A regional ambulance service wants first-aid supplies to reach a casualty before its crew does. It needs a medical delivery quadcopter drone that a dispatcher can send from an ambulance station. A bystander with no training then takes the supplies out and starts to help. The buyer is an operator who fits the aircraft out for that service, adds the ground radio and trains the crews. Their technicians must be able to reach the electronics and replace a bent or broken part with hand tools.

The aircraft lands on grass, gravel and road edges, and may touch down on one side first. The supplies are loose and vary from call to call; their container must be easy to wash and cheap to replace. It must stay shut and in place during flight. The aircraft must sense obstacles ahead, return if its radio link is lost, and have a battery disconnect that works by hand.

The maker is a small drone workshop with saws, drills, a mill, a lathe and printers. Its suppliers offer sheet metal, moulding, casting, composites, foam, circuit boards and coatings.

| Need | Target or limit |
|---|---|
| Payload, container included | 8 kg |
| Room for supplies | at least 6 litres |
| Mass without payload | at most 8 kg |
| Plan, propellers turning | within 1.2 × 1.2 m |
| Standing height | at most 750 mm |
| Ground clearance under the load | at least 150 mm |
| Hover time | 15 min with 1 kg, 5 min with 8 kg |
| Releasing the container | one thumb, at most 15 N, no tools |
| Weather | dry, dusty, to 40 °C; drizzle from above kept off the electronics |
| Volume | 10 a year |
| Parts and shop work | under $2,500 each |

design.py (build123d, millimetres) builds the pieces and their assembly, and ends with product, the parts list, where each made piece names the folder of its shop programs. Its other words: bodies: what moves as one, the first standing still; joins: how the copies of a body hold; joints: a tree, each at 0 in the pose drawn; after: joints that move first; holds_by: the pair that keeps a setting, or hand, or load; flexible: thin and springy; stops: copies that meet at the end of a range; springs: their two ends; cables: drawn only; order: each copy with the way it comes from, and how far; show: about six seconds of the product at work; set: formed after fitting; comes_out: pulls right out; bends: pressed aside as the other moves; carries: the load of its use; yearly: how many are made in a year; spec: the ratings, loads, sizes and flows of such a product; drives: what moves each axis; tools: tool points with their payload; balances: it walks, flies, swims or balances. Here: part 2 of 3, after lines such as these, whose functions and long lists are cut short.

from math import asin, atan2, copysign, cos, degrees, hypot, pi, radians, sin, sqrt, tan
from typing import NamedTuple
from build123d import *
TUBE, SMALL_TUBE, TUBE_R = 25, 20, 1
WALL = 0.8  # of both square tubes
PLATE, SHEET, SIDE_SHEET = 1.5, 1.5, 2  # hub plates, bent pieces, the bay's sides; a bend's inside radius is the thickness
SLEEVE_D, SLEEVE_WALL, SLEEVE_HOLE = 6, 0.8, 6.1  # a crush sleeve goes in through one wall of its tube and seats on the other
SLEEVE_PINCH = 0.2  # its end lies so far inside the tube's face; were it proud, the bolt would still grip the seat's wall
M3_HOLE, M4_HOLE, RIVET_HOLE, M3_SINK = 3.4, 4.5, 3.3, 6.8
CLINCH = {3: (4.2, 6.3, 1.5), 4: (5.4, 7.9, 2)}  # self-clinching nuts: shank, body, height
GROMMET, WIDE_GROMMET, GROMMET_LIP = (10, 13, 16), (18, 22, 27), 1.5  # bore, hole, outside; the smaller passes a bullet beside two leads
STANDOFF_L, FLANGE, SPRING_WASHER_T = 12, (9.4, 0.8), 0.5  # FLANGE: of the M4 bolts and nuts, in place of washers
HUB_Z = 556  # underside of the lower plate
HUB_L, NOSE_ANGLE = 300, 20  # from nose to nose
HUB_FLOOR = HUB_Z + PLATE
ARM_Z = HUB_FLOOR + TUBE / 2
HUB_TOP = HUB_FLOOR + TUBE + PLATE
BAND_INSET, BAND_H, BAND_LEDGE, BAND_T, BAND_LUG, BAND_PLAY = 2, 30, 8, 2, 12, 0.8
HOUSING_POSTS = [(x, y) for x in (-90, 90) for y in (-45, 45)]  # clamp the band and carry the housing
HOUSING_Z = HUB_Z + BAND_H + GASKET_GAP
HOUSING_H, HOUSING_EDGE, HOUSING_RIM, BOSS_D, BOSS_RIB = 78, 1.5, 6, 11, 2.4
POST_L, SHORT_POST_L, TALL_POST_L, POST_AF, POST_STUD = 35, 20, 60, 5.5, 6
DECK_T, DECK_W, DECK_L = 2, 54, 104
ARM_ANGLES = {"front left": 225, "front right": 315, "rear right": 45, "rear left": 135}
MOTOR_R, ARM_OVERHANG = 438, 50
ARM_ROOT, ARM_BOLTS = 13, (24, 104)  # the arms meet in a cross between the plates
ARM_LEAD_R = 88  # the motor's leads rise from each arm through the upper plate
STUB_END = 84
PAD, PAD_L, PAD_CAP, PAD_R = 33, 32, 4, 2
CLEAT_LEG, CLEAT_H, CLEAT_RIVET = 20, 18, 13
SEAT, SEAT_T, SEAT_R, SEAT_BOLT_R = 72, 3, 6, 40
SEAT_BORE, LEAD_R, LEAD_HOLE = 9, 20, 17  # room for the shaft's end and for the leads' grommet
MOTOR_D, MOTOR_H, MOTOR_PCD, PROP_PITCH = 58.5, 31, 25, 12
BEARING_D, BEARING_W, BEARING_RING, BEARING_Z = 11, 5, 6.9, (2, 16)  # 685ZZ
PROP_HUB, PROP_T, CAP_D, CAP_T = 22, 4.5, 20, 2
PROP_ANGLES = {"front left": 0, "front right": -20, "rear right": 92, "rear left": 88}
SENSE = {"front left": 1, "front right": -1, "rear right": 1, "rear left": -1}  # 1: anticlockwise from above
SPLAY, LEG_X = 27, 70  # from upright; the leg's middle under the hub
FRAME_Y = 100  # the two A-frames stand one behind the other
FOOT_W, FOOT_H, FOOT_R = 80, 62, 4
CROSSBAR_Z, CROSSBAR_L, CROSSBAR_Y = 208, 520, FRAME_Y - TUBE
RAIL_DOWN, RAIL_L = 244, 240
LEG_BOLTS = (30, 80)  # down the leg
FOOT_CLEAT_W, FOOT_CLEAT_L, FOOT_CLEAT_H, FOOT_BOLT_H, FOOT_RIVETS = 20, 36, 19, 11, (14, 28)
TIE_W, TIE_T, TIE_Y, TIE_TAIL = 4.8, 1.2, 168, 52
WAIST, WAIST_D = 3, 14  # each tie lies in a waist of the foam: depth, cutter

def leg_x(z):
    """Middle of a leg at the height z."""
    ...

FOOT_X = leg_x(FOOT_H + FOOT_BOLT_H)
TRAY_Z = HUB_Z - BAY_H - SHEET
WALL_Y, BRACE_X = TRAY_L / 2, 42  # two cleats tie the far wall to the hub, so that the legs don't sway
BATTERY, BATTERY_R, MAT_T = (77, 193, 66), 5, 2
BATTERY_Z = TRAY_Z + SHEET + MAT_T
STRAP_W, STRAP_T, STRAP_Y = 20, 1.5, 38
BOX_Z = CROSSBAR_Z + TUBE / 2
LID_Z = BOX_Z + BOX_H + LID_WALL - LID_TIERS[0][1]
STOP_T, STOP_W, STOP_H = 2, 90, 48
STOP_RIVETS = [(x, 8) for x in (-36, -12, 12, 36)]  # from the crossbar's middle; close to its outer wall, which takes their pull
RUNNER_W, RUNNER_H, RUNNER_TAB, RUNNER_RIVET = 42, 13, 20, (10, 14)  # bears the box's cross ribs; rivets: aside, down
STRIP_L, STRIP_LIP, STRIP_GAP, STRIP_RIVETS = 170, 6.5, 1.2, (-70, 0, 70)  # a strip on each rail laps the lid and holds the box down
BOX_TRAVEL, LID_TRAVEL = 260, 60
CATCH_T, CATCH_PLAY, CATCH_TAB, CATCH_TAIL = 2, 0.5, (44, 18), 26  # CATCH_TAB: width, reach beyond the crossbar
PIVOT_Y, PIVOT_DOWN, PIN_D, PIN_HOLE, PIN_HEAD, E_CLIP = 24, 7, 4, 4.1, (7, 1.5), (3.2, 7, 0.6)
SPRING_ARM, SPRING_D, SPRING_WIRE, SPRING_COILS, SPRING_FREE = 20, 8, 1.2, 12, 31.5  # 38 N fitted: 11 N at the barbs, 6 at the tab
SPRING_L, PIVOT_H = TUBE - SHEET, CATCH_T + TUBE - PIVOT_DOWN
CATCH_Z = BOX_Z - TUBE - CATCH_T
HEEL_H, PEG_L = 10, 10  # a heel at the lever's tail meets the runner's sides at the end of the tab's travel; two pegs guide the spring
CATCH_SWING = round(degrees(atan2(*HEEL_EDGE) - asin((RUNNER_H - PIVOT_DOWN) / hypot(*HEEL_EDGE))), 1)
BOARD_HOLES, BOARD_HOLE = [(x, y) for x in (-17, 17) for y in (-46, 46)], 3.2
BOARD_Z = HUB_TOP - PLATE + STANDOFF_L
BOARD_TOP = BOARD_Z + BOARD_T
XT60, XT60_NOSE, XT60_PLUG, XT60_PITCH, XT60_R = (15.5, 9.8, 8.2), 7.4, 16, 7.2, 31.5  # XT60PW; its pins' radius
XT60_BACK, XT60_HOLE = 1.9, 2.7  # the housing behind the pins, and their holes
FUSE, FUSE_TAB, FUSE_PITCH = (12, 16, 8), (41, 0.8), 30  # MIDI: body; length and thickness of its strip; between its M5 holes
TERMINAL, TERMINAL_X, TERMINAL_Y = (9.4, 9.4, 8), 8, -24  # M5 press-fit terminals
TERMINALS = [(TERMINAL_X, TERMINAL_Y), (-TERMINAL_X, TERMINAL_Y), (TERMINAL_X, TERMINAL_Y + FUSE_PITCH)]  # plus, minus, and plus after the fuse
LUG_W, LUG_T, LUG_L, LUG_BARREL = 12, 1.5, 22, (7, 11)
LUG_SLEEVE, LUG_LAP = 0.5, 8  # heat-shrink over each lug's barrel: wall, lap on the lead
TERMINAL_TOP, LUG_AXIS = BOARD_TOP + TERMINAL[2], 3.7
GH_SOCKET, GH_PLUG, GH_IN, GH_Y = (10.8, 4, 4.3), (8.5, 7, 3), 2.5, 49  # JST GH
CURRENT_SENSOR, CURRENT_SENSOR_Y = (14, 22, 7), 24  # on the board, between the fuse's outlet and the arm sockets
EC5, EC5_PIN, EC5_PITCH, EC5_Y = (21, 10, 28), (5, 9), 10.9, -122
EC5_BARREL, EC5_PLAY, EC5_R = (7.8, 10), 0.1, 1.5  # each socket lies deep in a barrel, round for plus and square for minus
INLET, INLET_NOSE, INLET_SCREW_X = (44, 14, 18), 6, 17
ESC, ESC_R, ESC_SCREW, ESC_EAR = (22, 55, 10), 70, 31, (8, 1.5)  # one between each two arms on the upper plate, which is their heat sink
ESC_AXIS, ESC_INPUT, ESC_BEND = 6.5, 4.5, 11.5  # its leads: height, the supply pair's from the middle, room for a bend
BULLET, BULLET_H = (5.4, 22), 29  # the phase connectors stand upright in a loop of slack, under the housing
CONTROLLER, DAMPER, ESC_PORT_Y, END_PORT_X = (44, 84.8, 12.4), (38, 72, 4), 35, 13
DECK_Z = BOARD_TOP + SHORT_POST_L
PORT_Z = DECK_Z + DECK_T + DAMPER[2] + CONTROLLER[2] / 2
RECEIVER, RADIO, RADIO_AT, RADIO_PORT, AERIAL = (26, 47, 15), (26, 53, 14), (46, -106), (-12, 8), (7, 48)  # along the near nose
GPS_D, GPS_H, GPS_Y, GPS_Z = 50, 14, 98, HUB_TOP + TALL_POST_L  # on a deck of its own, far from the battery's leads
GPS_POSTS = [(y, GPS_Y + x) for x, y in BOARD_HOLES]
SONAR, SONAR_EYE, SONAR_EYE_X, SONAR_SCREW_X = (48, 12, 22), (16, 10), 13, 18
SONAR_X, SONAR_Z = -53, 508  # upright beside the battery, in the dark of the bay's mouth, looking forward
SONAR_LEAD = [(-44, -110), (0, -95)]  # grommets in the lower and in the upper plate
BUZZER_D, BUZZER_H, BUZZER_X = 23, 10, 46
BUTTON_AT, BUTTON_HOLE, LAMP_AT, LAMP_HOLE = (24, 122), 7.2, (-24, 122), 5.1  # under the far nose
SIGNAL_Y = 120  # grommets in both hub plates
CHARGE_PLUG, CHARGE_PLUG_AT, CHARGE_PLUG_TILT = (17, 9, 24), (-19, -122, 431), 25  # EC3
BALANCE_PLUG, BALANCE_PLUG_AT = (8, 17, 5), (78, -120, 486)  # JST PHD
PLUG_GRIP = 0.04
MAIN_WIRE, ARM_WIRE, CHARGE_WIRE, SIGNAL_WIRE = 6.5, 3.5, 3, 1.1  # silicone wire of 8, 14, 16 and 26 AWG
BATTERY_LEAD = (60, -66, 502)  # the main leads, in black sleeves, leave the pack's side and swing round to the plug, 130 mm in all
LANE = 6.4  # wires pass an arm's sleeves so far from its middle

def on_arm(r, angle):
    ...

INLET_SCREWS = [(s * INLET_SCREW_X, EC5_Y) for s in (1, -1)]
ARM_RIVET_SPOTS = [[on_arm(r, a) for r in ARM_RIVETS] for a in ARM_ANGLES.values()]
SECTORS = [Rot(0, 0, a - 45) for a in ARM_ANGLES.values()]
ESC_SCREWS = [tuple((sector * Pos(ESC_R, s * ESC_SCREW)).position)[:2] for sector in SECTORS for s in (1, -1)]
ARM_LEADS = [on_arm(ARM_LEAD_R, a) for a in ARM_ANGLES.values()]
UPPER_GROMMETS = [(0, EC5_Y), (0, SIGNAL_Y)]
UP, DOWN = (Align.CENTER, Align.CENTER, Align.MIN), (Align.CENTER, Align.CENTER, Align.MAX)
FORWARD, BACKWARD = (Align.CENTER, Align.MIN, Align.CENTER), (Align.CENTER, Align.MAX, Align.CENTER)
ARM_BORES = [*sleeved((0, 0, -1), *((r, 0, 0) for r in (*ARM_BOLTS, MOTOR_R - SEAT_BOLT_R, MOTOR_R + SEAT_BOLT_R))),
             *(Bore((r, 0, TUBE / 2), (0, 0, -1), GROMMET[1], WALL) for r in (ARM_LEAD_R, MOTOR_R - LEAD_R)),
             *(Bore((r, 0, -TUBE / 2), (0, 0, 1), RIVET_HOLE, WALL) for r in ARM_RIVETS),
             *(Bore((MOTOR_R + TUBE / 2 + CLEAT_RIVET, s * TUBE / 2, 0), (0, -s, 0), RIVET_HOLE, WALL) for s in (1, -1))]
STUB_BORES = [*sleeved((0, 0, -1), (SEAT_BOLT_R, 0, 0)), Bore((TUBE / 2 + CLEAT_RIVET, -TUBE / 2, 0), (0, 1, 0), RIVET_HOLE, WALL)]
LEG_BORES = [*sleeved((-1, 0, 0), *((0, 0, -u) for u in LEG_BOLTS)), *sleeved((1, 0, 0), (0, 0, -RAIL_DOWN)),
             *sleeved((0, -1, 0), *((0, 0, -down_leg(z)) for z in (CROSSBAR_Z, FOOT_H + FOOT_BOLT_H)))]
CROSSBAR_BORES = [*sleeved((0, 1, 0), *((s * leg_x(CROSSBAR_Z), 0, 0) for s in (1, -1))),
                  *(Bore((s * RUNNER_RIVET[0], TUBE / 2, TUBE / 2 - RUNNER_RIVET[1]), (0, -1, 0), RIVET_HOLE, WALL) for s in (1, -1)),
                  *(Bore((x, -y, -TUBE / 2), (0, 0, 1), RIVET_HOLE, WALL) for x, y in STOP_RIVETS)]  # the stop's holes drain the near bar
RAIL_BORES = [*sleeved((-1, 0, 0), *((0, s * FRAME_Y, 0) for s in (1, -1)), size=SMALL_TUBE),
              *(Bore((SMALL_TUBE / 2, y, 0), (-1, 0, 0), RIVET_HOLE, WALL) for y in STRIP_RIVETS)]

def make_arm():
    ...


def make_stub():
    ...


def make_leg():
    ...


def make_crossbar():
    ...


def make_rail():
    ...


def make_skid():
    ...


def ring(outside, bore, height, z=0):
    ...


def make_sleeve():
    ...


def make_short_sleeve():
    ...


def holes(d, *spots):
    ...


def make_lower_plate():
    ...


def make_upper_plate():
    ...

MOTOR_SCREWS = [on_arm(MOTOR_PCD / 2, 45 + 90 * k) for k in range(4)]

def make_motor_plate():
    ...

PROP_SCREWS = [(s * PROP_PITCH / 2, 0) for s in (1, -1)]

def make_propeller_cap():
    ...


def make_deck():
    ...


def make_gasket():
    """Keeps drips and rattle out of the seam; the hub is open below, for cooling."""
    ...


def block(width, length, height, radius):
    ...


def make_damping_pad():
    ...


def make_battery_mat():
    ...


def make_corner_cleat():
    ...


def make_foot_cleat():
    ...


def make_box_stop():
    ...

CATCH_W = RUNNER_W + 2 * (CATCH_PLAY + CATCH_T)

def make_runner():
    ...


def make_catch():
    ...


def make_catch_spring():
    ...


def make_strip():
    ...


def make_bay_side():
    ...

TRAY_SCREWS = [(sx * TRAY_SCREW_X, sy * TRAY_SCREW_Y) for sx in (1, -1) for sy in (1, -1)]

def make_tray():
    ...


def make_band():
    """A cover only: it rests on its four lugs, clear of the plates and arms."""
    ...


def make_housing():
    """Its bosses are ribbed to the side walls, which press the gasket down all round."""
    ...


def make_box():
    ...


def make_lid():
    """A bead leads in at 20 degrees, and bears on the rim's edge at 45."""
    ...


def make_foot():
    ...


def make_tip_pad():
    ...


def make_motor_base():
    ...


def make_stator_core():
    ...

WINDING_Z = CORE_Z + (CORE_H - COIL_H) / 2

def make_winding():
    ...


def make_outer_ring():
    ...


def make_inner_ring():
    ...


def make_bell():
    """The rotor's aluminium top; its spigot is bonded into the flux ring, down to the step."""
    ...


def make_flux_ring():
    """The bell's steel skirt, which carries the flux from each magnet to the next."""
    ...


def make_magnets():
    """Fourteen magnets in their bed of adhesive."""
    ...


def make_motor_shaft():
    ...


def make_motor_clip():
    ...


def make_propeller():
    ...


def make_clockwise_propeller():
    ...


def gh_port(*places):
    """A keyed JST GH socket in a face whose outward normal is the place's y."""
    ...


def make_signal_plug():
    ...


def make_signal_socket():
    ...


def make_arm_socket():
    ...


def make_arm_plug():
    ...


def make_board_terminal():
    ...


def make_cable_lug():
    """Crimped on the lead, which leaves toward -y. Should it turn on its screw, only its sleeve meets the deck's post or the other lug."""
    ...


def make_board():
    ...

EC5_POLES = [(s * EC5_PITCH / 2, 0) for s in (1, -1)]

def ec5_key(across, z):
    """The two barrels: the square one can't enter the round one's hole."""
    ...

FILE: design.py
def make_battery_inlet():
    """The aircraft's half, dead when it is open: its pins end inside the shroud."""
    depth = EC5_BARREL[1] + 0.5
    with BuildPart() as inlet:
        add(block(*INLET, 3))
        with BuildSketch():
            RectangleRounded(*EC5[:2], EC5_R)
        extrude(amount=-INLET_NOSE)
        extrude(ec5_key(EC5_BARREL[0] + 2 * EC5_PLAY, -INLET_NOSE), depth, mode=Mode.SUBTRACT)
        with Locations(*((x, y, depth - INLET_NOSE) for x, y in EC5_POLES)):
            Cylinder((EC5_PIN[0] + PLUG_GRIP) / 2, EC5_PIN[1], align=DOWN)
        with GridLocations(2 * INLET_SCREW_X, 0, 2, 1):
            Cylinder(1.5, 6, align=UP, mode=Mode.SUBTRACT)
    return inlet.part


def make_battery_plug():
    """The live half: it has sockets only, 2 mm down inside its plastic barrels."""
    with BuildPart() as plug:
        add(block(*EC5, EC5_R))
        extrude(ec5_key(EC5_BARREL[0], EC5[2]), EC5_BARREL[1])
        chamfer(plug.edges().group_by(Axis.Z)[-1], 0.6)
        with Locations(*((x, y, EC5[2]) for x, y in EC5_POLES)):
            Cylinder(EC5_PIN[0] / 2, EC5_BARREL[1], align=UP, mode=Mode.SUBTRACT)
    return plug.part


def make_charge_plug():
    with BuildPart() as plug:
        add(block(*CHARGE_PLUG, 2.5))
        with Locations((0, 0, CHARGE_PLUG[2])), GridLocations(CHARGE_PLUG[0] / 2, 0, 2, 1):
            Cylinder(1.75, 9, align=DOWN, mode=Mode.SUBTRACT)
    return plug.part


def make_balance_plug():
    with BuildPart() as plug:
        Box(*BALANCE_PLUG, align=(Align.MIN, Align.CENTER, Align.CENTER))
        with Locations((BALANCE_PLUG[0] / 2, 0, BALANCE_PLUG[2] / 2)), GridLocations(0, BALANCE_PLUG[1] - 5, 1, 2):
            Box(BALANCE_PLUG[0], 1, 1.4)
    return plug.part


def make_fuse():
    with BuildPart() as fuse:
        with BuildSketch():
            RectangleRounded(FUSE[0], FUSE_TAB[0], 2)
            holes(5.3, *((0, s * FUSE_PITCH / 2) for s in (1, -1)))
        extrude(amount=FUSE_TAB[1])
        Box(*FUSE)
    return fuse.part


def make_battery():
    with BuildPart() as battery:
        Box(*BATTERY, align=UP)
        fillet(battery.edges().filter_by(Axis.Y), BATTERY_R)
    return battery.part


def make_strap():
    height = SHEET + MAT_T + BATTERY[2]
    with BuildPart() as strap:
        with BuildSketch(Plane.XZ):
            for more, mode in ((STRAP_T, Mode.ADD), (0, Mode.SUBTRACT)):
                with BuildSketch(mode=mode) as loop:
                    with Locations((0, height / 2)):
                        Rectangle(BATTERY[0] + 2 * more, height + 2 * more)
                    fillet(loop.vertices().group_by(Axis.Y)[-1], BATTERY_R + more)
        extrude(amount=STRAP_W / 2, both=True)
        with Locations((BATTERY[0] / 2 + STRAP_T, 0, height / 2)):
            Box(3, STRAP_W + 6, 12, align=(Align.MIN, Align.CENTER, Align.CENTER))
    return strap.part


def make_speed_controller():
    """The supply and the signal enter at -y, the phases leave at +y; its heat plate ends in two ears."""
    with BuildPart() as esc:
        Box(*ESC, align=UP)
        fillet(esc.edges().filter_by(Axis.Y).group_by(Axis.Z)[-1], 2)
        with BuildSketch():
            SlotCenterToCenter(2 * ESC_SCREW, ESC_EAR[0], rotation=90)
            holes(M3_HOLE, (0, ESC_SCREW), (0, -ESC_SCREW))
        extrude(amount=ESC_EAR[1])
    return esc.part


def make_phase_connector():
    """A mated pair of 3.5 mm bullets in its sleeve."""
    with BuildPart() as bullet:
        Cylinder(BULLET[0] / 2, BULLET[1])
        chamfer(bullet.edges().filter_by(GeomType.CIRCLE), 0.6)
    return bullet.part


def facing(x, y, z, heading):
    """A place whose y points along the heading."""
    return Pos(x, y, z) * Rot(0, 0, heading - 90)


CONTROLLER_PORTS = {
    **{name: facing(copysign(CONTROLLER[0] / 2, y), copysign(ESC_PORT_Y, -x), 0, 180 * (y < 0)) for name, (x, y) in zip(ARM_ANGLES, ARM_LEADS)},
    **{name: facing(k * END_PORT_X, -CONTROLLER[1] / 2, 0, -90) for k, name in enumerate(("receiver", "sonar", "radio"), -1)},
    **{name: facing(k * END_PORT_X, CONTROLLER[1] / 2, 0, 90) for k, name in enumerate(("gps", "power", "safety"), -1)}}
RECEIVER_SOCKET, RADIO_SOCKET = facing(RECEIVER[0] / 2, *RADIO_PORT, 0), facing(-RADIO[0] / 2, *RADIO_PORT, 180)


def make_flight_controller():
    with BuildPart() as controller:
        Box(*CONTROLLER)
        fillet(controller.edges().filter_by(Axis.Z), 2)
        chamfer(controller.edges().group_by(Axis.Z)[-1], 1)
        gh_port(*CONTROLLER_PORTS.values())
    return controller.part


def make_receiver():
    with BuildPart() as receiver:
        add(block(*RECEIVER, 2))
        gh_port(RECEIVER_SOCKET)
        with Locations((0, RECEIVER[1] / 2 - 4, RECEIVER[2])), GridLocations(8, 0, 2, 1):
            Cylinder(1, AERIAL[1], align=UP)
    return receiver.part


def make_radio():
    with BuildPart() as radio:
        add(block(*RADIO, 2))
        gh_port(RADIO_SOCKET)
        with Locations((0, RADIO[1] / 2 - AERIAL[0], RADIO[2])):
            Cylinder(AERIAL[0] / 2, AERIAL[1], align=UP)
        fillet(radio.edges().sort_by(Axis.Z)[-1], 2)
    return radio.part


def make_gps():
    with BuildPart() as gps:
        Cylinder(GPS_D / 2, GPS_H, align=UP)
        fillet(gps.edges().sort_by(Axis.Z)[-1], 5)
    return gps.part


def make_sonar():
    with BuildPart() as sonar:
        Box(*SONAR, align=FORWARD)
        fillet(sonar.edges().filter_by(Axis.Y), 3)
        with Locations(Plane.XZ.offset(-SONAR[1] - SONAR_EYE[1])), GridLocations(2 * SONAR_EYE_X, 0, 2, 1):
            Cylinder(SONAR_EYE[0] / 2, SONAR_EYE[1], align=UP)
            Cylinder(SONAR_EYE[0] / 2 - 1.5, 1, align=UP, mode=Mode.SUBTRACT)
        with Locations(Plane.XZ), GridLocations(2 * SONAR_SCREW_X, 0, 2, 1):
            Cylinder(1.5, 6, align=DOWN, mode=Mode.SUBTRACT)
    return sonar.part


def make_buzzer():
    with BuildPart() as buzzer:
        Cylinder(BUZZER_D / 2, BUZZER_H, align=UP)
        with Locations((0, 0, BUZZER_H)):
            Cylinder(2, 3, align=DOWN, mode=Mode.SUBTRACT)
    return buzzer.part


def make_button():
    with BuildPart() as button:
        for d, z0, z1 in ((9.5, -14, -PLATE), (7, -PLATE, 3), (4, 3, 8)):
            with Locations((0, 0, z0)):
                Cylinder(d / 2, z1 - z0, align=UP)
        with Locations((0, 0, -14)), GridLocations(4, 0, 2, 1):
            Box(2, 0.6, 5, align=DOWN)
    return button.part


def make_button_nut():
    with BuildPart() as nut:
        with BuildSketch():
            RegularPolygon(5, 6, major_radius=False)
            holes(7, (0, 0))
        extrude(amount=1.8)
    return nut.part


def make_lamp():
    with BuildPart() as lamp:
        Cylinder(2.9, 1, align=UP)
        Cylinder(2.5, 8.6, align=UP)
        fillet(lamp.edges().sort_by(Axis.Z)[-1], 2.4)
        with GridLocations(2.5, 0, 2, 1):
            Box(0.5, 0.5, 4, align=DOWN)
    return lamp.part


# Bought fasteners

def turned(*profile):
    with BuildPart() as piece:
        with BuildSketch(Plane.XZ):
            Polygon(*profile, align=None)
        revolve()
    return piece.part


def hex_socket(across, top, depth):
    with BuildSketch(Plane.XY.offset(top)) as key:
        RegularPolygon(across / 2, 6, major_radius=False)
    extrude(key.sketch, -depth, mode=Mode.SUBTRACT)


def button_screw(d, length):
    """ISO 7380."""
    head, height = 1.9 * d, 0.55 * d
    with BuildPart() as screw:
        with BuildSketch(Plane.XZ):
            with BuildLine():
                Polyline((0.4 * d, height), (0, height), (0, -length), (0.39 * d, -length), (d / 2, 0.12 * d - length), (d / 2, 0), (head / 2, 0), (head / 2, 0.08 * d))
                RadiusArc((head / 2, 0.08 * d), (0.4 * d, height), -d)
            make_face()
        revolve()
        hex_socket({3: 2, 4: 2.5, 5: 3}[d], height, 0.35 * d)
    return screw.part


def flange_screw(length):
    """ISO 7380-2, M4."""
    with BuildPart() as screw:
        add(button_screw(4, length))
        Cylinder(FLANGE[0] / 2, FLANGE[1], align=UP)
    return screw.part


def pan_screw(length):
    """DIN 7985, M4, threaded to the head."""
    with BuildPart() as screw:
        add(turned((0, 3.1), (0, -length), (1.55, -length), (2, 0.48 - length), (2, 0), (4, 0), (4, 1.4), (3.4, 2.4), (2.45, 3.1)))
        with Locations((0, 0, 3.1)), PolarLocations(0, 2, angular_range=180):
            Box(4.4, 1, 1.8, align=DOWN, mode=Mode.SUBTRACT)
    return screw.part


def sunk_screw(length):
    """ISO 10642, M3."""
    with BuildPart() as screw:
        add(turned((0, 0), (0, -length), (1.2, -length), (1.5, 0.3 - length), (1.5, -1.86), (3.36, 0)))
        hex_socket(2, 0, 1.1)
    return screw.part


def make_lock_nut():
    """DIN 6926, M4."""
    with BuildPart() as nut:
        with BuildSketch():
            RegularPolygon(3.5, 6, major_radius=False)
        extrude(amount=4)
        Cylinder(FLANGE[0] / 2, FLANGE[1], align=UP)
        add(turned((0, 4), (3.3, 4), (3.3, 5.1), (2.8, 5.7), (0, 5.7)))
        Cylinder(2, 5.7, align=UP, mode=Mode.SUBTRACT)
    return nut.part


def standoff(length):
    """Self-clinching; its head lies flush in the sheet."""
    return ring(CLINCH[3][0], 3, length)


def clinch_nut(d):
    shank, body, height = CLINCH[d]
    return turned((d / 2, -0.9), (shank / 2, -0.9), (shank / 2, 0), (body / 2, 0), (body / 2, height), (d / 2, height))


def make_rivet(sheet=SHEET):
    """A blind rivet as set through a sheet and a tube's wall."""
    grip = sheet + WALL
    return turned((0.9, 1), (0.9, -grip - 2.4), (1.6, -grip - 2.4), (2.3, -grip - 1), (2.3, -grip), (1.6, -grip), (1.6, 0), (3.2, 0), (3.2, 0.3), (1.8, 1))


def grommet(size, panel, collar=GROMMET_LIP):
    bore, hole, lip = (d / 2 for d in size)
    low = -panel - GROMMET_LIP
    return turned((bore, low), (lip - 1, low), (lip, -panel), (hole, -panel), (hole, 0), (lip, 0), (lip - 1, collar), (bore, collar))


def post(length):
    with BuildPart() as spacer:
        with BuildSketch():
            RegularPolygon(POST_AF / 2, 6, major_radius=False)
        extrude(amount=length)
        Cylinder(1.5, POST_STUD, align=DOWN)
        with Locations((0, 0, length)):
            Cylinder(1.5, 9, align=DOWN, mode=Mode.SUBTRACT)
    return spacer.part


def make_pivot_pin():
    """A clevis pin, from under its head, with a groove for the clip."""
    r, head, groove, neck = PIN_D / 2, PIN_HEAD[0] / 2, -CATCH_W - 0.2, E_CLIP[0] / 2
    far = groove - E_CLIP[2] - 0.05
    return turned((0, PIN_HEAD[1]), (0, far - 2), (r - 0.5, far - 2), (r, far - 1.5), (r, far), (neck, far), (neck, groove), (r, groove), (r, 0), (head, 0), (head, PIN_HEAD[1]))


def make_pivot_clip():
    with BuildPart() as clip:
        add(ring(E_CLIP[1], E_CLIP[0], E_CLIP[2]))
        Box(E_CLIP[1], 2.7, E_CLIP[2], align=(Align.MIN, Align.CENTER, Align.MIN), mode=Mode.SUBTRACT)
    return clip.part


TIE_X = FOOT_W / 2 - WAIST + 0.5


def cable_tie(head_z, tail):
    """A tie round a foot, drawn so tight that it sinks into the foam's sole; its head lies on the +x side."""
    with BuildPart() as tie:
        with BuildSketch(Plane.XZ):
            with Locations((0, (FOOT_H + TIE_T) / 2)):
                RectangleRounded(2 * (TIE_X + TIE_T), FOOT_H + TIE_T, FOOT_R + TIE_T)
                RectangleRounded(2 * TIE_X, FOOT_H - TIE_T, FOOT_R, mode=Mode.SUBTRACT)
            with BuildLine():
                RadiusArc(*tail)
            trace(line_width=TIE_T)
        extrude(amount=TIE_W / 2, both=True)
        with Locations((TIE_X + 0.8, 0, head_z)):
            Box(5, TIE_W + 3, 7, align=(Align.MIN, Align.CENTER, Align.CENTER))
    return tie.part


def make_tie():
    x, z = TIE_X + 3.5, FOOT_H - 8
    return cable_tie(z, ((x, z), (x + 6, z + TIE_TAIL), 150))


def make_trimmed_tie():
    x, z = TIE_X + 3.5, FOOT_H - 14
    return cable_tie(z, ((x, z), (x + 13, z - 9), 12))


# Places

FLIP = Rot(180, 0, 0)
ARMS = [Pos(0, 0, ARM_Z) * Rot(0, 0, a) for a in ARM_ANGLES.values()]
TIPS = [arm * Pos(MOTOR_R, 0, 0) for arm in ARMS]
STUBS = [tip * turn * Rot(0, 0, 90) for tip in TIPS for turn in (Rot(0, 0, 0), FLIP)]
CORNER_CLEATS = [stub * Pos(TUBE / 2, -TUBE / 2, 0) * Rot(90, 0, 0) for stub in STUBS]
MOTORS = [tip * Pos(0, 0, TUBE / 2 + SEAT_T) for tip in TIPS]
ROTORS = [Pos(motor.position) * Rot(0, 0, a) for motor, a in zip(MOTORS, PROP_ANGLES.values())]
SIDES = [Rot(0, 0, 0), Rot(0, 0, 180)]
SLOPES = [side * Pos(LEG_X, 0, HUB_Z) * Rot(0, -SPLAY, 0) for side in SIDES]
LEGS = [slope * Pos(0, s * FRAME_Y, 0) for slope in SLOPES for s in (-1, 1)]
FEET = [side * Pos(FOOT_X, 0, 0) for side in SIDES]
FOOT_CLEATS = [foot * Pos(0, s * (FRAME_Y - TUBE / 2), FOOT_H) * Rot(0, 0, -90 * s) for foot in FEET for s in (-1, 1)]
STOP = Pos(0, CROSSBAR_Y, CROSSBAR_Z - TUBE / 2 - STOP_T)
CROSSBARS = [side * Pos(0, -CROSSBAR_Y, CROSSBAR_Z) for side in SIDES]
RAILS = [slope * Pos(-(TUBE + SMALL_TUBE) / 2, 0, -RAIL_DOWN) for slope in SLOPES]
STRIPS = [rail * Pos(SMALL_TUBE / 2, 0, 0) * Rot(0, 90, 0) * Rot(0, 0, 180) for rail in RAILS]
CATCH = Pos(0, PIVOT_Y, CATCH_Z)
PIVOT, SPRING = CATCH * Pos(0, 0, PIVOT_H), CATCH * Pos(0, SPRING_ARM, CATCH_T)
PIN = PIVOT * Pos(CATCH_W / 2, 0, 0) * Rot(0, 90, 0)
BRACES = [Plane((s * BRACE_X, WALL_Y, HUB_Z), x_dir=(0, 1, 0), z_dir=(0, 0, -1)).location for s in (1, -1)]
CLEAT_HOLES = [Pos(CLEAT_RIVET, 0, SHEET), Pos(SHEET, 0, CLEAT_RIVET) * Rot(0, 90, 0)]
ARM_SOCKETS = [facing(*on_arm(XT60_R - XT60_BACK + XT60[1], a), BOARD_TOP + XT60[2] / 2, a) for a in ARM_ANGLES.values()]
SIGNAL_SOCKET = facing(0, GH_Y + 2.4, BOARD_TOP + GH_SOCKET[2] / 2, 90)
RECEIVER_PLACE, RADIO_PLACE = (Pos(s * RADIO_AT[0], RADIO_AT[1], HUB_TOP) * Rot(0, 0, s * (NOSE_ANGLE - 90)) for s in (-1, 1))
PORTS = {**{name: Pos(0, 0, PORT_Z) * port for name, port in CONTROLLER_PORTS.items()},
         "at receiver": RECEIVER_PLACE * RECEIVER_SOCKET, "at radio": RADIO_PLACE * RADIO_SOCKET, "at board": SIGNAL_SOCKET}
LUGS = [Pos(*TERMINALS[0], TERMINAL_TOP + FUSE_TAB[1]), Pos(*TERMINALS[1], TERMINAL_TOP)]
TERMINAL_SEATS = [*(lug * Pos(0, 0, LUG_T) for lug in LUGS), Pos(*TERMINALS[2], TERMINAL_TOP + FUSE_TAB[1])]
ESCS = [sector * Pos(ESC_R, 0, HUB_TOP) for sector in SECTORS]
SONAR_PLACE = Pos(SONAR_X, -WALL_Y, SONAR_Z) * Rot(0, 0, 180) * Rot(0, 90, 0)
CHARGE_PLACE = Pos(CHARGE_PLUG_AT) * Rot(0, 90 - CHARGE_PLUG_TILT, 0)


def sleeves_in(piece, tubes, bores):
    """For each copy of a tube, the places of its sleeves; z points in."""
    return {f"{piece}-{n}": [tube * Plane(b.at, z_dir=b.along).location * Pos(0, 0, SLEEVE_PINCH) for b in bores if b.d == SLEEVE_HOLE] for n, tube in enumerate(tubes, 1)}


# The small parts' places, by what they hold
SLEEVES = {**sleeves_in("Arm", ARMS, ARM_BORES), **sleeves_in("Cross stub", STUBS, STUB_BORES),
           **sleeves_in("Leg", LEGS, LEG_BORES), **sleeves_in("Crossbar", CROSSBARS, CROSSBAR_BORES)}
SHORT_SLEEVES = sleeves_in("Box rail", RAILS, RAIL_BORES)
RIVETS = {**{f"stub {n}": [cleat * hole for hole in CLEAT_HOLES] for n, cleat in enumerate(CORNER_CLEATS, 1)},
          **{f"arm {n}": [Pos(x, y, HUB_Z) * FLIP for x, y in pair] for n, pair in enumerate(ARM_RIVET_SPOTS, 1)},
          **{f"skid {n}": [cleat * Pos(x, 0, SHEET) for cleat in FOOT_CLEATS[2 * n - 2:2 * n] for x in FOOT_RIVETS] for n in (1, 2)},
          **{f"strip {n}": [strip * Pos(0, y, SHEET) for y in STRIP_RIVETS] for n, strip in enumerate(STRIPS, 1)},
          "runner": [side * Pos(s * RUNNER_RIVET[0], CROSSBAR_Y - TUBE / 2 - SHEET, BOX_Z - RUNNER_RIVET[1]) * Rot(90, 0, 0) for side in SIDES for s in (1, -1)]}
SMALL_SCREWS = {"inlet": [Pos(x, y, HUB_Z) * FLIP for x, y in INLET_SCREWS],
                "sonar": [SONAR_PLACE * Pos(s * SONAR_SCREW_X, -SHEET, 0) * Rot(90, 0, 0) for s in (1, -1)],
                "braces to hub": [brace * CLEAT_HOLES[0] for brace in BRACES],
                "braces to wall": [brace * CLEAT_HOLES[1] for brace in BRACES],
                "controller deck": [Pos(x, y, DECK_Z + DECK_T) for x, y in BOARD_HOLES],
                "gps deck": [Pos(x, y, GPS_Z + DECK_T) for x, y in GPS_POSTS],
                "speed controllers": [Pos(x, y, HUB_TOP + ESC_EAR[1]) for x, y in ESC_SCREWS]}
SMALL_CLINCH_NUTS = {"Upper plate-1": [Pos(x, y, HUB_TOP - PLATE) * FLIP for x, y in GPS_POSTS + HOUSING_POSTS + ESC_SCREWS],
                     **{sheet: [screw * Pos(0, 0, -SHEET - PLATE) * FLIP for screw in SMALL_SCREWS[key]]
                        for sheet, key in (("Lower plate-1", "braces to hub"), ("Battery tray-1", "braces to wall"))}}
POSTS = [Pos(x, y, HUB_Z + BAND_H + k * POST_L) for k in (0, 1) for x, y in HOUSING_POSTS]


class Bolted(NamedTuple):
    """An M4 bolt with its nut; z points out of the face under the head."""
    name: str
    at: Location
    grip: float


BOLT_LENGTHS = {"Root bolt": 35, "Arm bolt": 40, "Motor bolt": 65, "Leg bolt": 35, "Foot bolt": 35, "Rail bolt": 60, "Crossbar bolt": 60}
BOLTS = [*(Bolted("Root bolt", Pos(*on_arm(ARM_BOLTS[0], a), HUB_Z) * FLIP, TUBE + 2 * PLATE) for a in ARM_ANGLES.values()),
         *(Bolted("Arm bolt", Pos(*on_arm(ARM_BOLTS[1], a), HUB_Z - SIDE_SHEET) * FLIP, SIDE_SHEET + TUBE + 2 * PLATE) for a in ARM_ANGLES.values()),
         *(Bolted("Motor bolt", motor * Pos(*on_arm(SEAT_BOLT_R, 90 * k)), SEAT_T + TUBE) for motor in MOTORS for k in range(4)),
         *(Bolted("Leg bolt", leg * Pos(-TUBE / 2, 0, -u) * Rot(0, -90, 0), TUBE + SIDE_SHEET) for leg in LEGS for u in LEG_BOLTS),
         *(Bolted("Foot bolt", cleat * Pos(-TUBE, 0, FOOT_BOLT_H) * Rot(0, -90, 0), TUBE + SHEET) for cleat in FOOT_CLEATS),
         # The rail bolts' low heads lie 1.3 mm behind the rails' edges, which guide the box
         *(Bolted("Rail bolt", leg * Pos(-TUBE / 2 - SMALL_TUBE, 0, -RAIL_DOWN) * Rot(0, -90, 0), SMALL_TUBE + TUBE) for leg in LEGS),
         *(Bolted("Crossbar bolt", Pos(sx * leg_x(CROSSBAR_Z), sy * (FRAME_Y + TUBE / 2), CROSSBAR_Z) * Rot(-90 * sy, 0, 0), 2 * TUBE)
           for sy in (-1, 1) for sx in (1, -1))]


def every(table):
    return [place for places in table.values() for place in places]


def copies(piece, places):
    return [place * piece for place in places]


def bolts(name, screw=lambda length: button_screw(4, length)):
    return copies(screw(BOLT_LENGTHS[name]), [b.at for b in BOLTS if b.name == name])


if __name__ == "__main__":
    assembly = Compound(children=[
        Pos(0, 0, HUB_Z) * make_lower_plate(),  # Lower plate-1
        Pos(0, 0, HUB_TOP - PLATE) * make_upper_plate(),  # Upper plate-1
        *copies(make_arm(), ARMS),  # Arm
        *copies(make_stub(), STUBS),  # Cross stub
        *copies(make_corner_cleat(), CORNER_CLEATS + BRACES),  # Corner cleat
        *copies(make_tip_pad(), [stub * Pos(STUB_END + PAD_CAP, 0, 0) * Rot(0, -90, 0) for stub in STUBS]),  # Tip pad
        *copies(make_motor_plate(), [tip * Pos(0, 0, TUBE / 2) for tip in TIPS]),  # Motor plate
        *copies(make_motor_base(), MOTORS),  # Motor base
        *copies(make_stator_core(), MOTORS),  # Stator core
        *copies(make_winding(), MOTORS),  # Stator winding
        *copies(make_outer_ring(), [motor * Pos(0, 0, z) for motor in MOTORS for z in BEARING_Z]),  # Motor bearing outer ring
        *copies(make_inner_ring(), [rotor * Pos(0, 0, z) for rotor in ROTORS for z in BEARING_Z]),  # Motor bearing inner ring
        *copies(make_bell(), ROTORS),  # Rotor bell
        *copies(make_flux_ring(), ROTORS),  # Rotor flux ring
        *copies(make_magnets(), ROTORS),  # Rotor magnets
        *copies(make_motor_shaft(), ROTORS),  # Motor shaft
        *copies(make_motor_clip(), ROTORS),  # Motor clip
        *copies(make_propeller(), [rotor * Pos(0, 0, MOTOR_H) for rotor in ROTORS[0::2]]),  # Anticlockwise propeller
        *copies(make_clockwise_propeller(), [rotor * Pos(0, 0, MOTOR_H) for rotor in ROTORS[1::2]]),  # Clockwise propeller
        *copies(make_propeller_cap(), [rotor * Pos(0, 0, MOTOR_H + PROP_T) for rotor in ROTORS]),  # Propeller cap
        *copies(make_bay_side(), [slope * Pos(TUBE / 2, 0, 0) * Plane.YZ.location for slope in SLOPES]),  # Bay side
        Pos(0, 0, TRAY_Z) * make_tray(),  # Battery tray-1
        *copies(make_leg(), LEGS),  # Leg
        *copies(make_crossbar(), CROSSBARS),  # Crossbar
        Pos(0, 0, BOX_Z) * FLIP * make_runner(),  # Box runner-1
        *copies(make_rail(), RAILS),  # Box rail
        *copies(make_strip(), STRIPS),  # Hold-down strip
        *copies(make_skid(), [foot * Pos(0, 0, FOOT_H - SMALL_TUBE / 2) for foot in FEET]),  # Skid
        *copies(make_foot_cleat(), FOOT_CLEATS),  # Foot cleat
        *copies(make_foot(), FEET),  # Foot
        *copies(make_tie(), [FEET[0] * Pos(0, TIE_Y, 0), FEET[0] * SIDES[1], *(FEET[1] * Pos(0, s * TIE_Y, 0) for s in (1, -1))]),  # Foot tie
        *copies(make_trimmed_tie(), [FEET[0] * Pos(0, -TIE_Y, 0), FEET[1] * SIDES[1]]),  # Trimmed foot tie
        Pos(0, 0, HUB_Z) * make_band(),  # Hub band-1
        Pos(0, 0, HUB_Z + BAND_H) * make_gasket(),  # Housing gasket-1
        Pos(0, 0, HOUSING_Z) * make_housing(),  # Housing-1
        Pos(0, 0, BOX_Z) * make_box(),  # Box-1
        Pos(0, 0, LID_Z) * make_lid(),  # Lid-1
        STOP * make_box_stop(),  # Box stop-1
        CATCH * make_catch(),  # Box catch-1
        SPRING * make_catch_spring(),  # Catch spring-1
        *copies(standoff(PEG_L), [SPRING * Pos(0, 0, -CATCH_T), SPRING * Pos(0, 0, TUBE) * FLIP]),  # Spring peg
        PIN * make_pivot_pin(),  # Pivot pin-1
        PIN * Pos(0, 0, -CATCH_W - 0.2 - E_CLIP[2]) * Rot(0, 0, 180) * make_pivot_clip(),  # Pivot clip-1
        Pos(0, 0, TRAY_Z + SHEET) * make_battery_mat(),  # Battery mat-1
        Pos(0, 0, BATTERY_Z) * make_battery(),  # Battery-1
        *copies(make_strap(), [Pos(0, s * STRAP_Y, TRAY_Z) for s in (1, -1)]),  # Battery strap
        Pos(0, EC5_Y, HUB_FLOOR - INLET_NOSE - EC5[2]) * make_battery_plug(),  # Battery plug-1
        CHARGE_PLACE * make_charge_plug(),  # Charge plug-1
        Pos(BALANCE_PLUG_AT) * make_balance_plug(),  # Balance plug-1
        Pos(0, EC5_Y, HUB_FLOOR) * make_battery_inlet(),  # Battery inlet-1
        Pos(TERMINAL_X, TERMINAL_Y + FUSE_PITCH / 2, TERMINAL_TOP) * make_fuse(),  # Fuse-1
        Pos(0, 0, BOARD_Z) * make_board(),  # Power board-1
        *copies(make_board_terminal(), [Pos(x, y, BOARD_TOP) for x, y in TERMINALS]),  # Board terminal
        *copies(make_cable_lug(), LUGS),  # Cable lug
        *copies(ring(10, 5.3, SPRING_WASHER_T), TERMINAL_SEATS),  # Spring washer
        *copies(button_screw(5, 8), [seat * Pos(0, 0, SPRING_WASHER_T) for seat in TERMINAL_SEATS]),  # Terminal screw
        *copies(make_arm_socket(), ARM_SOCKETS),  # Arm socket
        *copies(make_arm_plug(), [socket * FLIP for socket in ARM_SOCKETS]),  # Arm plug
        SIGNAL_SOCKET * make_signal_socket(),  # Signal socket-1
        Pos(0, CURRENT_SENSOR_Y, BOARD_TOP) * block(*CURRENT_SENSOR, 1),  # Current sensor-1
        *copies(make_signal_plug(), PORTS.values()),  # Signal plug
        *copies(make_speed_controller(), ESCS),  # Speed controller
        *copies(make_phase_connector(), [esc * Pos(k * LANE, ESC[1] / 2 + ESC_BEND, BULLET_H) for esc in ESCS for k in (1, 0, -1)]),  # Phase connector
        Pos(0, 0, DECK_Z + DECK_T) * make_damping_pad(),  # Damping pad-1
        Pos(0, 0, PORT_Z) * make_flight_controller(),  # Flight controller-1
        RECEIVER_PLACE * make_receiver(),  # Control receiver-1
        RADIO_PLACE * make_radio(),  # Telemetry radio-1
        *copies(make_deck(), [Pos(0, 0, DECK_Z), Pos(0, GPS_Y, GPS_Z) * Rot(0, 0, 90)]),  # Deck
        Pos(0, GPS_Y, GPS_Z + DECK_T) * make_gps(),  # GPS and compass-1
        SONAR_PLACE * make_sonar(),  # Collision sensor-1
        Pos(BUZZER_X, WALL_Y, SONAR_Z) * Rot(-90, 0, 0) * make_buzzer(),  # Buzzer-1
        Pos(*BUTTON_AT, HUB_Z) * FLIP * make_button(),  # Arming button-1
        Pos(*BUTTON_AT, HUB_Z) * FLIP * make_button_nut(),  # Button nut-1
        Pos(*LAMP_AT, HUB_FLOOR + 1) * FLIP * make_lamp(),  # Status lamp-1
        *copies(post(POST_L), POSTS),  # Post
        *copies(post(SHORT_POST_L), [Pos(x, y, BOARD_TOP) for x, y in BOARD_HOLES]),  # Short post
        *copies(post(TALL_POST_L), [Pos(x, y, HUB_TOP) for x, y in GPS_POSTS]),  # Tall post
        *copies(standoff(STANDOFF_L), [Pos(x, y, HUB_TOP - PLATE) for x, y in BOARD_HOLES]),  # Board standoff

        *copies(grommet(GROMMET, WALL, SEAT_T), [tip * Pos(-LEAD_R, 0, TUBE / 2) for tip in TIPS]),  # Arm grommet
        *copies(grommet(GROMMET, PLATE + WALL), [Pos(x, y, HUB_TOP) for x, y in ARM_LEADS]),  # Hub grommet
        *copies(grommet(WIDE_GROMMET, PLATE), [*(Pos(x, y, HUB_TOP) for x, y in UPPER_GROMMETS), Pos(0, SIGNAL_Y, HUB_FLOOR)]),  # Plate grommet
        *copies(grommet(GROMMET, PLATE), [Pos(*SONAR_LEAD[0], HUB_FLOOR), Pos(*SONAR_LEAD[1], HUB_TOP)]),  # Lead grommet
        *copies(clinch_nut(3), every(SMALL_CLINCH_NUTS)),  # Small clinch nut
        *copies(clinch_nut(4), [Pos(x, y, TRAY_Z + SHEET + SIDE_SHEET) for x, y in TRAY_SCREWS]),  # Clinch nut
        *copies(button_screw(4, 8), [Pos(x, y, TRAY_Z) * FLIP for x, y in TRAY_SCREWS]),  # Bay screw
        *copies(button_screw(3, 6), every(SMALL_SCREWS)),  # Small screw
        *copies(sunk_screw(8), [tip * Pos(x, y, TUBE / 2) * FLIP for tip in TIPS for x, y in MOTOR_SCREWS]),  # Motor screw
        *copies(button_screw(3, 12), [rotor * Pos(x, y, MOTOR_H + PROP_T + CAP_T) for rotor in ROTORS for x, y in PROP_SCREWS]),  # Propeller screw
        *copies(sunk_screw(16), [Pos(x, y, HOUSING_Z + HOUSING_H) for x, y in HOUSING_POSTS]),  # Housing screw
        *copies(make_rivet(), every(RIVETS)),  # Rivet
        *copies(make_rivet(STOP_T), [STOP * Pos(x, y) * FLIP for x, y in STOP_RIVETS]),  # Stop rivet
        *bolts("Root bolt"),  # Root bolt
        *bolts("Arm bolt"),  # Arm bolt
        *bolts("Motor bolt", pan_screw),  # Motor bolt
        *bolts("Leg bolt", flange_screw),  # Leg bolt
        *bolts("Foot bolt", flange_screw),  # Foot bolt
        *bolts("Rail bolt", flange_screw),  # Rail bolt
        *bolts("Crossbar bolt", flange_screw),  # Crossbar bolt
        *copies(make_sleeve(), every(SLEEVES)),  # Sleeve
        *copies(make_short_sleeve(), every(SHORT_SLEEVES)),  # Short sleeve
        *copies(make_lock_nut(), [b.at * Pos(0, 0, -b.grip) * FLIP for b in BOLTS]),  # Lock nut
    ])


# Cables

def cable(d, colour, *corners):
    """A wire on the frame, straight from corner to corner, with bends of over three diameters' radius."""
    corners = [Vector(c) for c in corners]
    ways = [(b - a).normalized() for a, b in zip(corners, corners[1:])]
    through = [(corners[0], ways[0])]
    for corner, before, after in zip(corners[1:], ways, ways[1:]):
        reach = max(3.1 * tan(radians(before.get_angle(after)) / 2), 1) * d
        through += [(corner - before * reach, before), (corner + after * reach, after)]
    through.append((corners[-1], ways[-1]))
    return {"d": d, "finish": f"{colour} plastic", "through": [["frame", [round(v, 2) for v in p], [round(v, 3) for v in w]] for p, w in through]}


def cores(colours, step, *corners):
    """Thin wires side by side; their ends stay in the faces where the first and last corner lie."""
    corners, wires = [Vector(c) for c in corners], []
    for k, colour in enumerate(colours.split()):
        shift = Vector(step) * (k - (len(colours.split()) - 1) / 2)
        ends = [(corners[1] - corners[0]).normalized(), (corners[-1] - corners[-2]).normalized()]
        first, last = (shift - end * shift.dot(end) for end in ends)
        wires.append(cable(SIGNAL_WIRE, colour, corners[0] + first, *(c + shift for c in corners[1:-1]), corners[-1] + last))
    return wires


def spot(place, x=0, y=0, z=0):
    return (place * Pos(x, y, z)).position


def way(place, x=0, y=0, z=0):
    return [round(v, 5) for v in spot(place, x, y, z) - place.position]


def lead(port, out=0, across=0):
    """Where a lead leaves the plug in a port, or a point further out."""
    return spot(PORTS[port], across, GH_PLUG[1] - GH_IN + out)


SLANT = (0.8, 0.8, 0.8)


def drive_cables(name, arm, esc, socket):
    """A power pair and a signal pair to a speed controller, and three phases on to its motor. Only the motor's own leads pass through the arm."""
    end, plug_z, riser = ESC[1] / 2, BOARD_TOP + XT60[2] / 2 - HUB_TOP, ESC[1] / 2 + ESC_BEND
    power = []
    for s, colour, out in ((-1, "red", 6.5), (1, "black", 9.5)):
        plug, turn = (spot(socket, s * XT60_PITCH / 2, XT60_PLUG + more) for more in (0, out))
        y = (esc.inverse() * Pos(turn)).position.Y
        power.append(cable(ARM_WIRE, colour, plug, turn, spot(esc, s * ESC_INPUT, y, ESC_AXIS), spot(esc, s * ESC_INPUT, -end, ESC_AXIS)))
    signal = cores("white black", way(esc, *SLANT), *(spot(esc, 0, *p) for p in ((-end, ESC_AXIS), (-ESC_PORT_Y, ESC_AXIS), (-ESC_PORT_Y, PORT_Z - HUB_TOP))),
                   lead(name, 8.5), lead(name))
    hole, top, sleeve, low, high = MOTOR_R - LEAD_R, TUBE / 2 + SEAT_T + WINDING_Z, MOTOR_R - SEAT_BOLT_R - 6, BULLET_H - BULLET[1] / 2, BULLET_H + BULLET[1] / 2
    phases = []
    # Each phase: its place on the controller, the height of its loop, its place in the grommets, and its side and level in the arm
    for k, colour, loop, (along, across), side, z in ((1, "black", 0, (1.1, -1.8), -1, -3), (0, "red", 6, (1.1, 1.8), 1, -3), (-1, "yellow", 0, (-2.1, 0), 1, -8.5)):
        crown = high + ESC_BEND + loop
        run = [(ARM_LEAD_R + along, across, HUB_TOP + crown - ARM_Z), (ARM_LEAD_R + along, across, z), (ARM_BOLTS[1] + 2, side * LANE, z),
               (sleeve, side * LANE, z), (hole - along, across, z), (hole - along, across, top)]
        phases += [cable(ARM_WIRE, colour, *(spot(esc, k * LANE, *p) for p in ((end, ESC_AXIS), (riser, ESC_AXIS), (riser, low)))),
                   cable(ARM_WIRE, colour, spot(esc, k * LANE, riser, high), spot(esc, k * LANE, riser, crown), *(spot(arm, *p) for p in run))]
    return [*power, *signal, *phases]


def supply_cables():
    face, plug_low, inlet = -BATTERY[1] / 2, HUB_FLOOR - INLET_NOSE - EC5[2], HUB_FLOOR + INLET[2]
    (wide, back, level), main = BATTERY_LEAD, []
    for (x, _), colour, z, lug in zip(EC5_POLES, ("red", "black"), (level, level - MAIN_WIRE - 0.5), LUGS):
        barrel = spot(lug, 0, -LUG_L - LUG_LAP, LUG_AXIS)
        main += [cable(MAIN_WIRE, "black", (BATTERY[0] / 2, back, z), (wide, back, z), (wide, EC5_Y, z), (x, EC5_Y, z), (x, EC5_Y, plug_low)),
                 cable(MAIN_WIRE, colour, (x, EC5_Y, inlet), (x, EC5_Y, barrel.Z), barrel)]
    y = CHARGE_PLUG_AT[1]
    charge = [cable(CHARGE_WIRE, "black", (-30 + 5 * k, face, 494), (-34 + 5.5 * k, y, 494), (-48 + 6 * k, y, 456), (-41 + 4 * k, y + 3 * k - 1.5, 431 + 3 * k),
                    spot(CHARGE_PLACE, 4 - 8 * k, 0, 0)) for k in (0, 1)]
    y, z = BALANCE_PLUG_AT[1:]
    balance = cores("black black black", (0.7, 0.9, 0.9), (16, face, z), (16, y, z), (20, y, 469), (40, y, z), BALANCE_PLUG_AT)
    return [*main, *charge, *balance]


def signal_cables():
    gps_z, across = GPS_Z + DECK_T + GPS_H / 3, (1.2, 0, 0)
    gap, under, inside = lead("power", 14).Y, HUB_TOP + 22, HUB_FLOOR + 14
    up_to = lambda port, side=0: [(lead(port, 0, side).X, gap, under), lead(port, 14, side), lead(port, 0, side)]
    link = lambda port: [lead(f"at {port}"), lead(f"at {port}", 6), (*tuple(lead(f"at {port}", 6))[:2], PORT_Z), lead(port, 10), lead(port)]
    rising = lambda x, y, z: [(x, y, z), (x, y, under)]
    sonar = spot(SONAR_PLACE, -SONAR[0] / 2, SONAR[1] / 2)
    return [*cores("red yellow white black", across, lead("at board"), (0, gap, lead("at board").Z), lead("power", 14), lead("power")),
            *cores("red white black", (1, -0.4, 0.8), *link("receiver")),
            *cores("red green yellow black", (1, 0.4, 0.8), *link("radio")),
            *cores("red green yellow black", across, lead("gps"), lead("gps", 10), (0, gap, gps_z), (0, GPS_Y - GPS_D / 2, gps_z)),
            *cores("red green yellow black", (0.8, -0.8, 0.8), sonar, sonar + Vector(0, 0, 4), (*SONAR_LEAD[0], HUB_Z - 8), (*SONAR_LEAD[0], inside),
                   (*SONAR_LEAD[1], inside), (*SONAR_LEAD[1], PORT_Z), lead("sonar")),
            *cores("red black", SLANT, (BUZZER_X, WALL_Y + 5, SONAR_Z + BUZZER_D / 2), (BUZZER_X, WALL_Y + 5, HUB_Z - 24), *rising(1, SIGNAL_Y + 5, HUB_Z - 14), *up_to("safety")),
            *cores("white black", SLANT, (*BUTTON_AT, HUB_Z + 18), (*BUTTON_AT, HUB_Z + 22.5), *rising(4, BUTTON_AT[1], HUB_Z + 22.5), *up_to("safety", 2.6)),
            *cores("green black", SLANT, (*LAMP_AT, HUB_FLOOR + 4), (*LAMP_AT, inside), *rising(-3, LAMP_AT[1], inside), *up_to("safety", -2.6))]


# Order of assembly

def named(piece, *numbers):
    return [f"{piece}-{n}" for n in numbers]


def run(piece, last, first=1):
    return named(piece, *range(first, last + 1))


def put(names, direction=None, travel=30, **words):
    step = {"put": [names] if isinstance(names, str) else names, **words}
    return step if direction is None else {**step, "from": list(direction), "travel": travel}


def listed(piece, table, key):
    """The copies of a piece at the places that its table has under the key."""
    before = sum(len(table[k]) for k in list(table)[:list(table).index(key)])
    return run(piece, before + len(table[key]), before + 1)


def picked(name):
    return [k for k, b in enumerate(BOLTS) if b.name == name]


def bolting(picks):
    """Bolts that all point one way, and their nuts."""
    first = BOLTS[picks[0]]
    length, numbers = BOLT_LENGTHS[first.name], [picked(first.name).index(k) + 1 for k in picks]
    return [put(named(first.name, *numbers), way(first.at, z=1), length + 3), put(named("Lock nut", *(k + 1 for k in picks)), way(first.at, z=-1), length - first.grip + 2)]


def sleeving(tube, piece="Sleeve", table=SLEEVES):
    return [put(name, way(place, z=-1), TUBE + 3) for name, place in zip(listed(piece, table, tube), table[tube])]


def riveting(key):
    return [put(name, way(place, z=1), 10) for name, place in zip(listed("Rivet", RIVETS, key), RIVETS[key])]


def small_screws(key):
    return listed("Small screw", SMALL_SCREWS, key)


def small_nuts(sheet):
    return listed("Small clinch nut", SMALL_CLINCH_NUTS, sheet)


ABOVE, BELOW, FRONT, REAR = (0, 0, 1), (0, 0, -1), (0, -1, 0), (0, 1, 0)


def stator(n):
    return [*named("Motor base", n), *named("Stator core", n), *named("Stator winding", n), *named("Motor bearing outer ring", 2 * n - 1, 2 * n)]


def rotor(n):
    return [*named("Rotor bell", n), *named("Rotor flux ring", n), *named("Rotor magnets", n), *named("Motor shaft", n), *named("Motor clip", n),
            *named("Motor bearing inner ring", 2 * n - 1, 2 * n)]


def propeller(n):
    return f"{'Anticlockwise' if n % 2 else 'Clockwise'} propeller-{(n + 1) // 2}"


def arm_steps(n):
    """Each arm is riveted down as soon as it is laid on the lower plate."""
    steps = [put(f"Arm-{n}"), put(f"Arm grommet-{n}", ABOVE, 8), *sleeving(f"Arm-{n}")]
    for k in (2 * n - 1, 2 * n):
        out = way(STUBS[k - 1], x=1)
        steps += [put(f"Cross stub-{k}", out), *sleeving(f"Cross stub-{k}"), put(f"Corner cleat-{k}", out), *riveting(f"stub {k}"), put(f"Tip pad-{k}", out, PAD_L)]
    return [{"group": f"arm {n}", "steps": steps}, put(f"@arm {n}", ABOVE, 40), *riveting(f"arm {n}")]


def motor_steps(n):
    """The motor's leads are drawn through the arm one at a time, each by its bullet, before the plate is bolted down."""
    motor = [put(stator(n) + rotor(n)), put(f"Motor plate-{n}", BELOW), put(run("Motor screw", 4 * n, 4 * n - 3), BELOW, 12)]
    return [{"group": f"motor {n}", "steps": motor}, put(f"@motor {n}", ABOVE), *bolting(picked("Motor bolt")[4 * n - 4:4 * n])]


def leg_steps(n):
    return [{"group": f"leg {n}", "steps": [put(f"Leg-{n}"), *sleeving(f"Leg-{n}")]},
            put(f"@leg {n}", way(LEGS[n - 1], z=-1), 100), *bolting(picked("Leg bolt")[2 * n - 2:2 * n])]


def side_steps(n):
    feet = picked("Foot bolt")[2 * n - 2:2 * n]
    rail = [put(f"Box rail-{n}"), *sleeving(f"Box rail-{n}", "Short sleeve", SHORT_SLEEVES), put(f"Hold-down strip-{n}", way(SLOPES[n - 1], x=1)), *riveting(f"strip {n}")]
    skid = [put(f"Skid-{n}"), put(run("Foot cleat", 2 * n, 2 * n - 1), ABOVE), *riveting(f"skid {n}")]
    return [{"group": f"rail {n}", "steps": rail}, put(f"@rail {n}", way(SLOPES[n - 1], x=-1)), *bolting(picked("Rail bolt")[2 * n - 2:2 * n]),
            {"group": f"skid {n}", "steps": skid}, put(f"@skid {n}", BELOW), *bolting(feet[:1]), *bolting(feet[1:]), put(f"Foot-{n}", BELOW),
            put([*run("Foot tie", 2 * n, 2 * n - 1), f"Trimmed foot tie-{n}"], in_place="tied")]


PLUGS = {name: f"Signal plug-{k + 1}" for k, name in enumerate(PORTS)}
CROSSBAR_BOLTS = picked("Crossbar bolt")
ORDER = [
    put("Lower plate-1"), put(small_nuts("Lower plate-1"), ABOVE), put(["Plate grommet-3", "Lead grommet-1"], ABOVE, 8),
    put("Arming button-1", ABOVE), put("Button nut-1", BELOW), put("Status lamp-1", ABOVE), put("Battery inlet-1", ABOVE), put(small_screws("inlet"), BELOW),
    *(step for n in (1, 2, 3, 4) for step in arm_steps(n)),
    {"group": "upper plate", "steps": [put("Upper plate-1"), put([*small_nuts("Upper plate-1"), *run("Board standoff", 4)], BELOW),
                                       put([*run("Plate grommet", 2), "Lead grommet-2"], ABOVE, 8)]},
    put("@upper plate", ABOVE), *bolting(picked("Root bolt")),
    *(step for n in (1, 2) for step in ({"group": f"bay side {n}", "steps": [put(f"Bay side-{n}"), put(run("Clinch nut", 2 * n, 2 * n - 1), ABOVE, 6)]},
                                        put(f"@bay side {n}", BELOW))),
    *bolting(picked("Arm bolt")), put(run("Hub grommet", 4), ABOVE, 8),
    *(step for n in (1, 2, 3, 4) for step in leg_steps(n)),
    {"group": "tray", "steps": [put("Battery tray-1"), put([*small_nuts("Battery tray-1"), "Collision sensor-1"], FRONT), put("Battery mat-1", ABOVE),
                                put(["Buzzer-1", *run("Corner cleat", 10, 9)], REAR), put([*small_screws("sonar"), *small_screws("braces to wall")], REAR)]},
    put("@tray", BELOW, 100), put(run("Bay screw", 4), BELOW), put(small_screws("braces to hub"), BELOW, 12),
    {"group": "near crossbar", "steps": [put("Crossbar-1"), *sleeving("Crossbar-1")]}, put("@near crossbar", REAR), *bolting(CROSSBAR_BOLTS[:2]),
    {"group": "far crossbar", "steps": [put("Crossbar-2"), *sleeving("Crossbar-2"), put("Box stop-1", BELOW), put(run("Stop rivet", len(STOP_RIVETS)), BELOW, 10)]},
    put("@far crossbar", FRONT), *bolting(CROSSBAR_BOLTS[2:]),
    {"group": "runner", "steps": [put("Box runner-1"), put("Spring peg-2", ABOVE)]}, put("@runner", BELOW), *riveting("runner"),
    *side_steps(1), *side_steps(2),
    *(step for n in (1, 2, 3, 4) for step in motor_steps(n)),
    put("Hub band-1", ABOVE, 40), put(run("Speed controller", 4), ABOVE), put(small_screws("speed controllers"), ABOVE),
    {"group": "board", "steps": [put("Power board-1"), put([*run("Arm socket", 4), "Signal socket-1", "Current sensor-1"], ABOVE), put(run("Board terminal", 3), ABOVE)]},
    put("@board", ABOVE), put(run("Short post", 4), ABOVE), put("Fuse-1", ABOVE), put(run("Cable lug", 2), ABOVE),
    put(run("Spring washer", 3), ABOVE), put(run("Terminal screw", 3), ABOVE),
    *(put(f"Arm plug-{n}", way(ARMS[n - 1], x=1), 10) for n in (1, 2, 3, 4)), put(run("Phase connector", 12), ABOVE),
    put("Deck-1", ABOVE), put(small_screws("controller deck"), ABOVE),
    put("Damping pad-1", ABOVE), put(["Flight controller-1", "Control receiver-1", "Telemetry radio-1"], ABOVE),
    *(put(plug, way(PORTS[name], y=1), 4) for name, plug in PLUGS.items()),
    put([*run("Post", 4), *run("Tall post", 4)], ABOVE), put(run("Post", 8, 5), ABOVE),
    put("Deck-2", ABOVE), put(small_screws("gps deck"), ABOVE), put("GPS and compass-1", ABOVE),
    put("Housing gasket-1", ABOVE, 80), put("Housing-1", ABOVE, 80), put(run("Housing screw", 4), ABOVE),
    put("Battery-1", path=[[0, 0, 5], [0, -240, 0]]), put(run("Battery strap", 2), in_place="threaded"), put("Battery plug-1", BELOW, 15), put(["Charge plug-1", "Balance plug-1"], FRONT),
    {"group": "box", "steps": [put("Box-1"), put("Lid-1", ABOVE)]},
    put("@box", FRONT, BOX_TRAVEL),
    {"group": "catch", "steps": [put("Box catch-1"), put("Spring peg-1", BELOW), put("Catch spring-1", ABOVE)]},
    put("@catch", BELOW, 40), put("Pivot pin-1", way(PIN, z=1), CATCH_W + 6), put("Pivot clip-1", BELOW, 10),
    put([propeller(n) for n in (1, 2, 3, 4)], ABOVE), put(run("Propeller cap", 4), ABOVE), put(run("Propeller screw", 8), ABOVE),
]


def made(folder, material, finish):
    return {"folder": folder, "material": material, "finish": finish}


def unit(name, finish, grams, material=None, threads=()):
    return {"bought": name, "finish": finish, "grams": grams, **({"material": material} if material else {}), **({"threads": list(threads)} if threads else {})}


def m3(start, end, male=False):
    return {"male": male, "d": 3, "pitch": 0.5, "from": list(start), "to": list(end)}


def m4(start, end, male=False):
    return {"male": male, "d": 4, "pitch": 0.7, "from": [0, 0, start], "to": [0, 0, end]}


TUBE_ALLOY, BENT_ALLOY, FLAT_ALLOY = "aluminium 6063-T6", "aluminium 5052-H32", "aluminium 6061-T6"
MOTOR = "brushless outrunner motor 5012, 260 KV, 44.4 V 1500 W, 12N14P, N42SH magnets, two 685ZZ bearings"
TUB = "household storage box 7 l, PP, with snap-on lid"
FLIGHT = {f"rotor {name}": sense for name, sense in SENSE.items()}
UNLOCKED = {"box lock": CATCH_SWING}

product = {
    "name": "Medical delivery quadcopter",
    "yearly": 10,
    "pieces": {
        "Lower plate": made("lower_plate", FLAT_ALLOY, "aluminium"),
        "Upper plate": made("upper_plate", FLAT_ALLOY, "aluminium"),
        "Arm": made("arm", TUBE_ALLOY, "anodised aluminium"),
        "Cross stub": made("cross_stub", TUBE_ALLOY, "anodised aluminium"),
        "Corner cleat": made("corner_cleat", BENT_ALLOY, "aluminium"),
        "Tip pad": made("tip_pad", "foam", "#ccd3f2 foam"),
        "Motor plate": made("motor_plate", FLAT_ALLOY, "#16171a paint"),
        "Propeller cap": made("propeller_cap", FLAT_ALLOY, "#16171a paint"),
        "Bay side": made("bay_side", BENT_ALLOY, "#47535f paint"),
        "Battery tray": made("battery_tray", BENT_ALLOY, "#17181c paint"),
        "Leg": made("leg", TUBE_ALLOY, "anodised aluminium"),
        "Crossbar": made("crossbar", TUBE_ALLOY, "anodised aluminium"),
        "Box runner": made("box_runner", BENT_ALLOY, "aluminium"),
        "Box rail": made("box_rail", TUBE_ALLOY, "anodised aluminium"),
        "Skid": made("skid", TUBE_ALLOY, "anodised aluminium"),
        "Foot cleat": made("foot_cleat", BENT_ALLOY, "aluminium"),
        "Foot": made("foot", "foam", "#eef2f6 foam"),
        "Hub band": made("hub_band", "PETG", "#56626e plastic"),
        "Housing gasket": made("housing_gasket", "foam", "black foam"),
        "Housing": made("housing", "PETG", "#5c6a75 plastic"),
        "Hold-down strip": made("hold_down_strip", BENT_ALLOY, "aluminium"),
        "Box catch": made("box_catch", BENT_ALLOY, "aluminium"),
        "Catch spring": made("catch_spring", "stainless steel 304", "stainless steel"),
        "Box stop": made("box_stop", BENT_ALLOY, "aluminium"),
        "Battery mat": made("battery_mat", "foam", "black foam"),
        "Damping pad": made("damping_pad", "foam", "dark grey foam"),
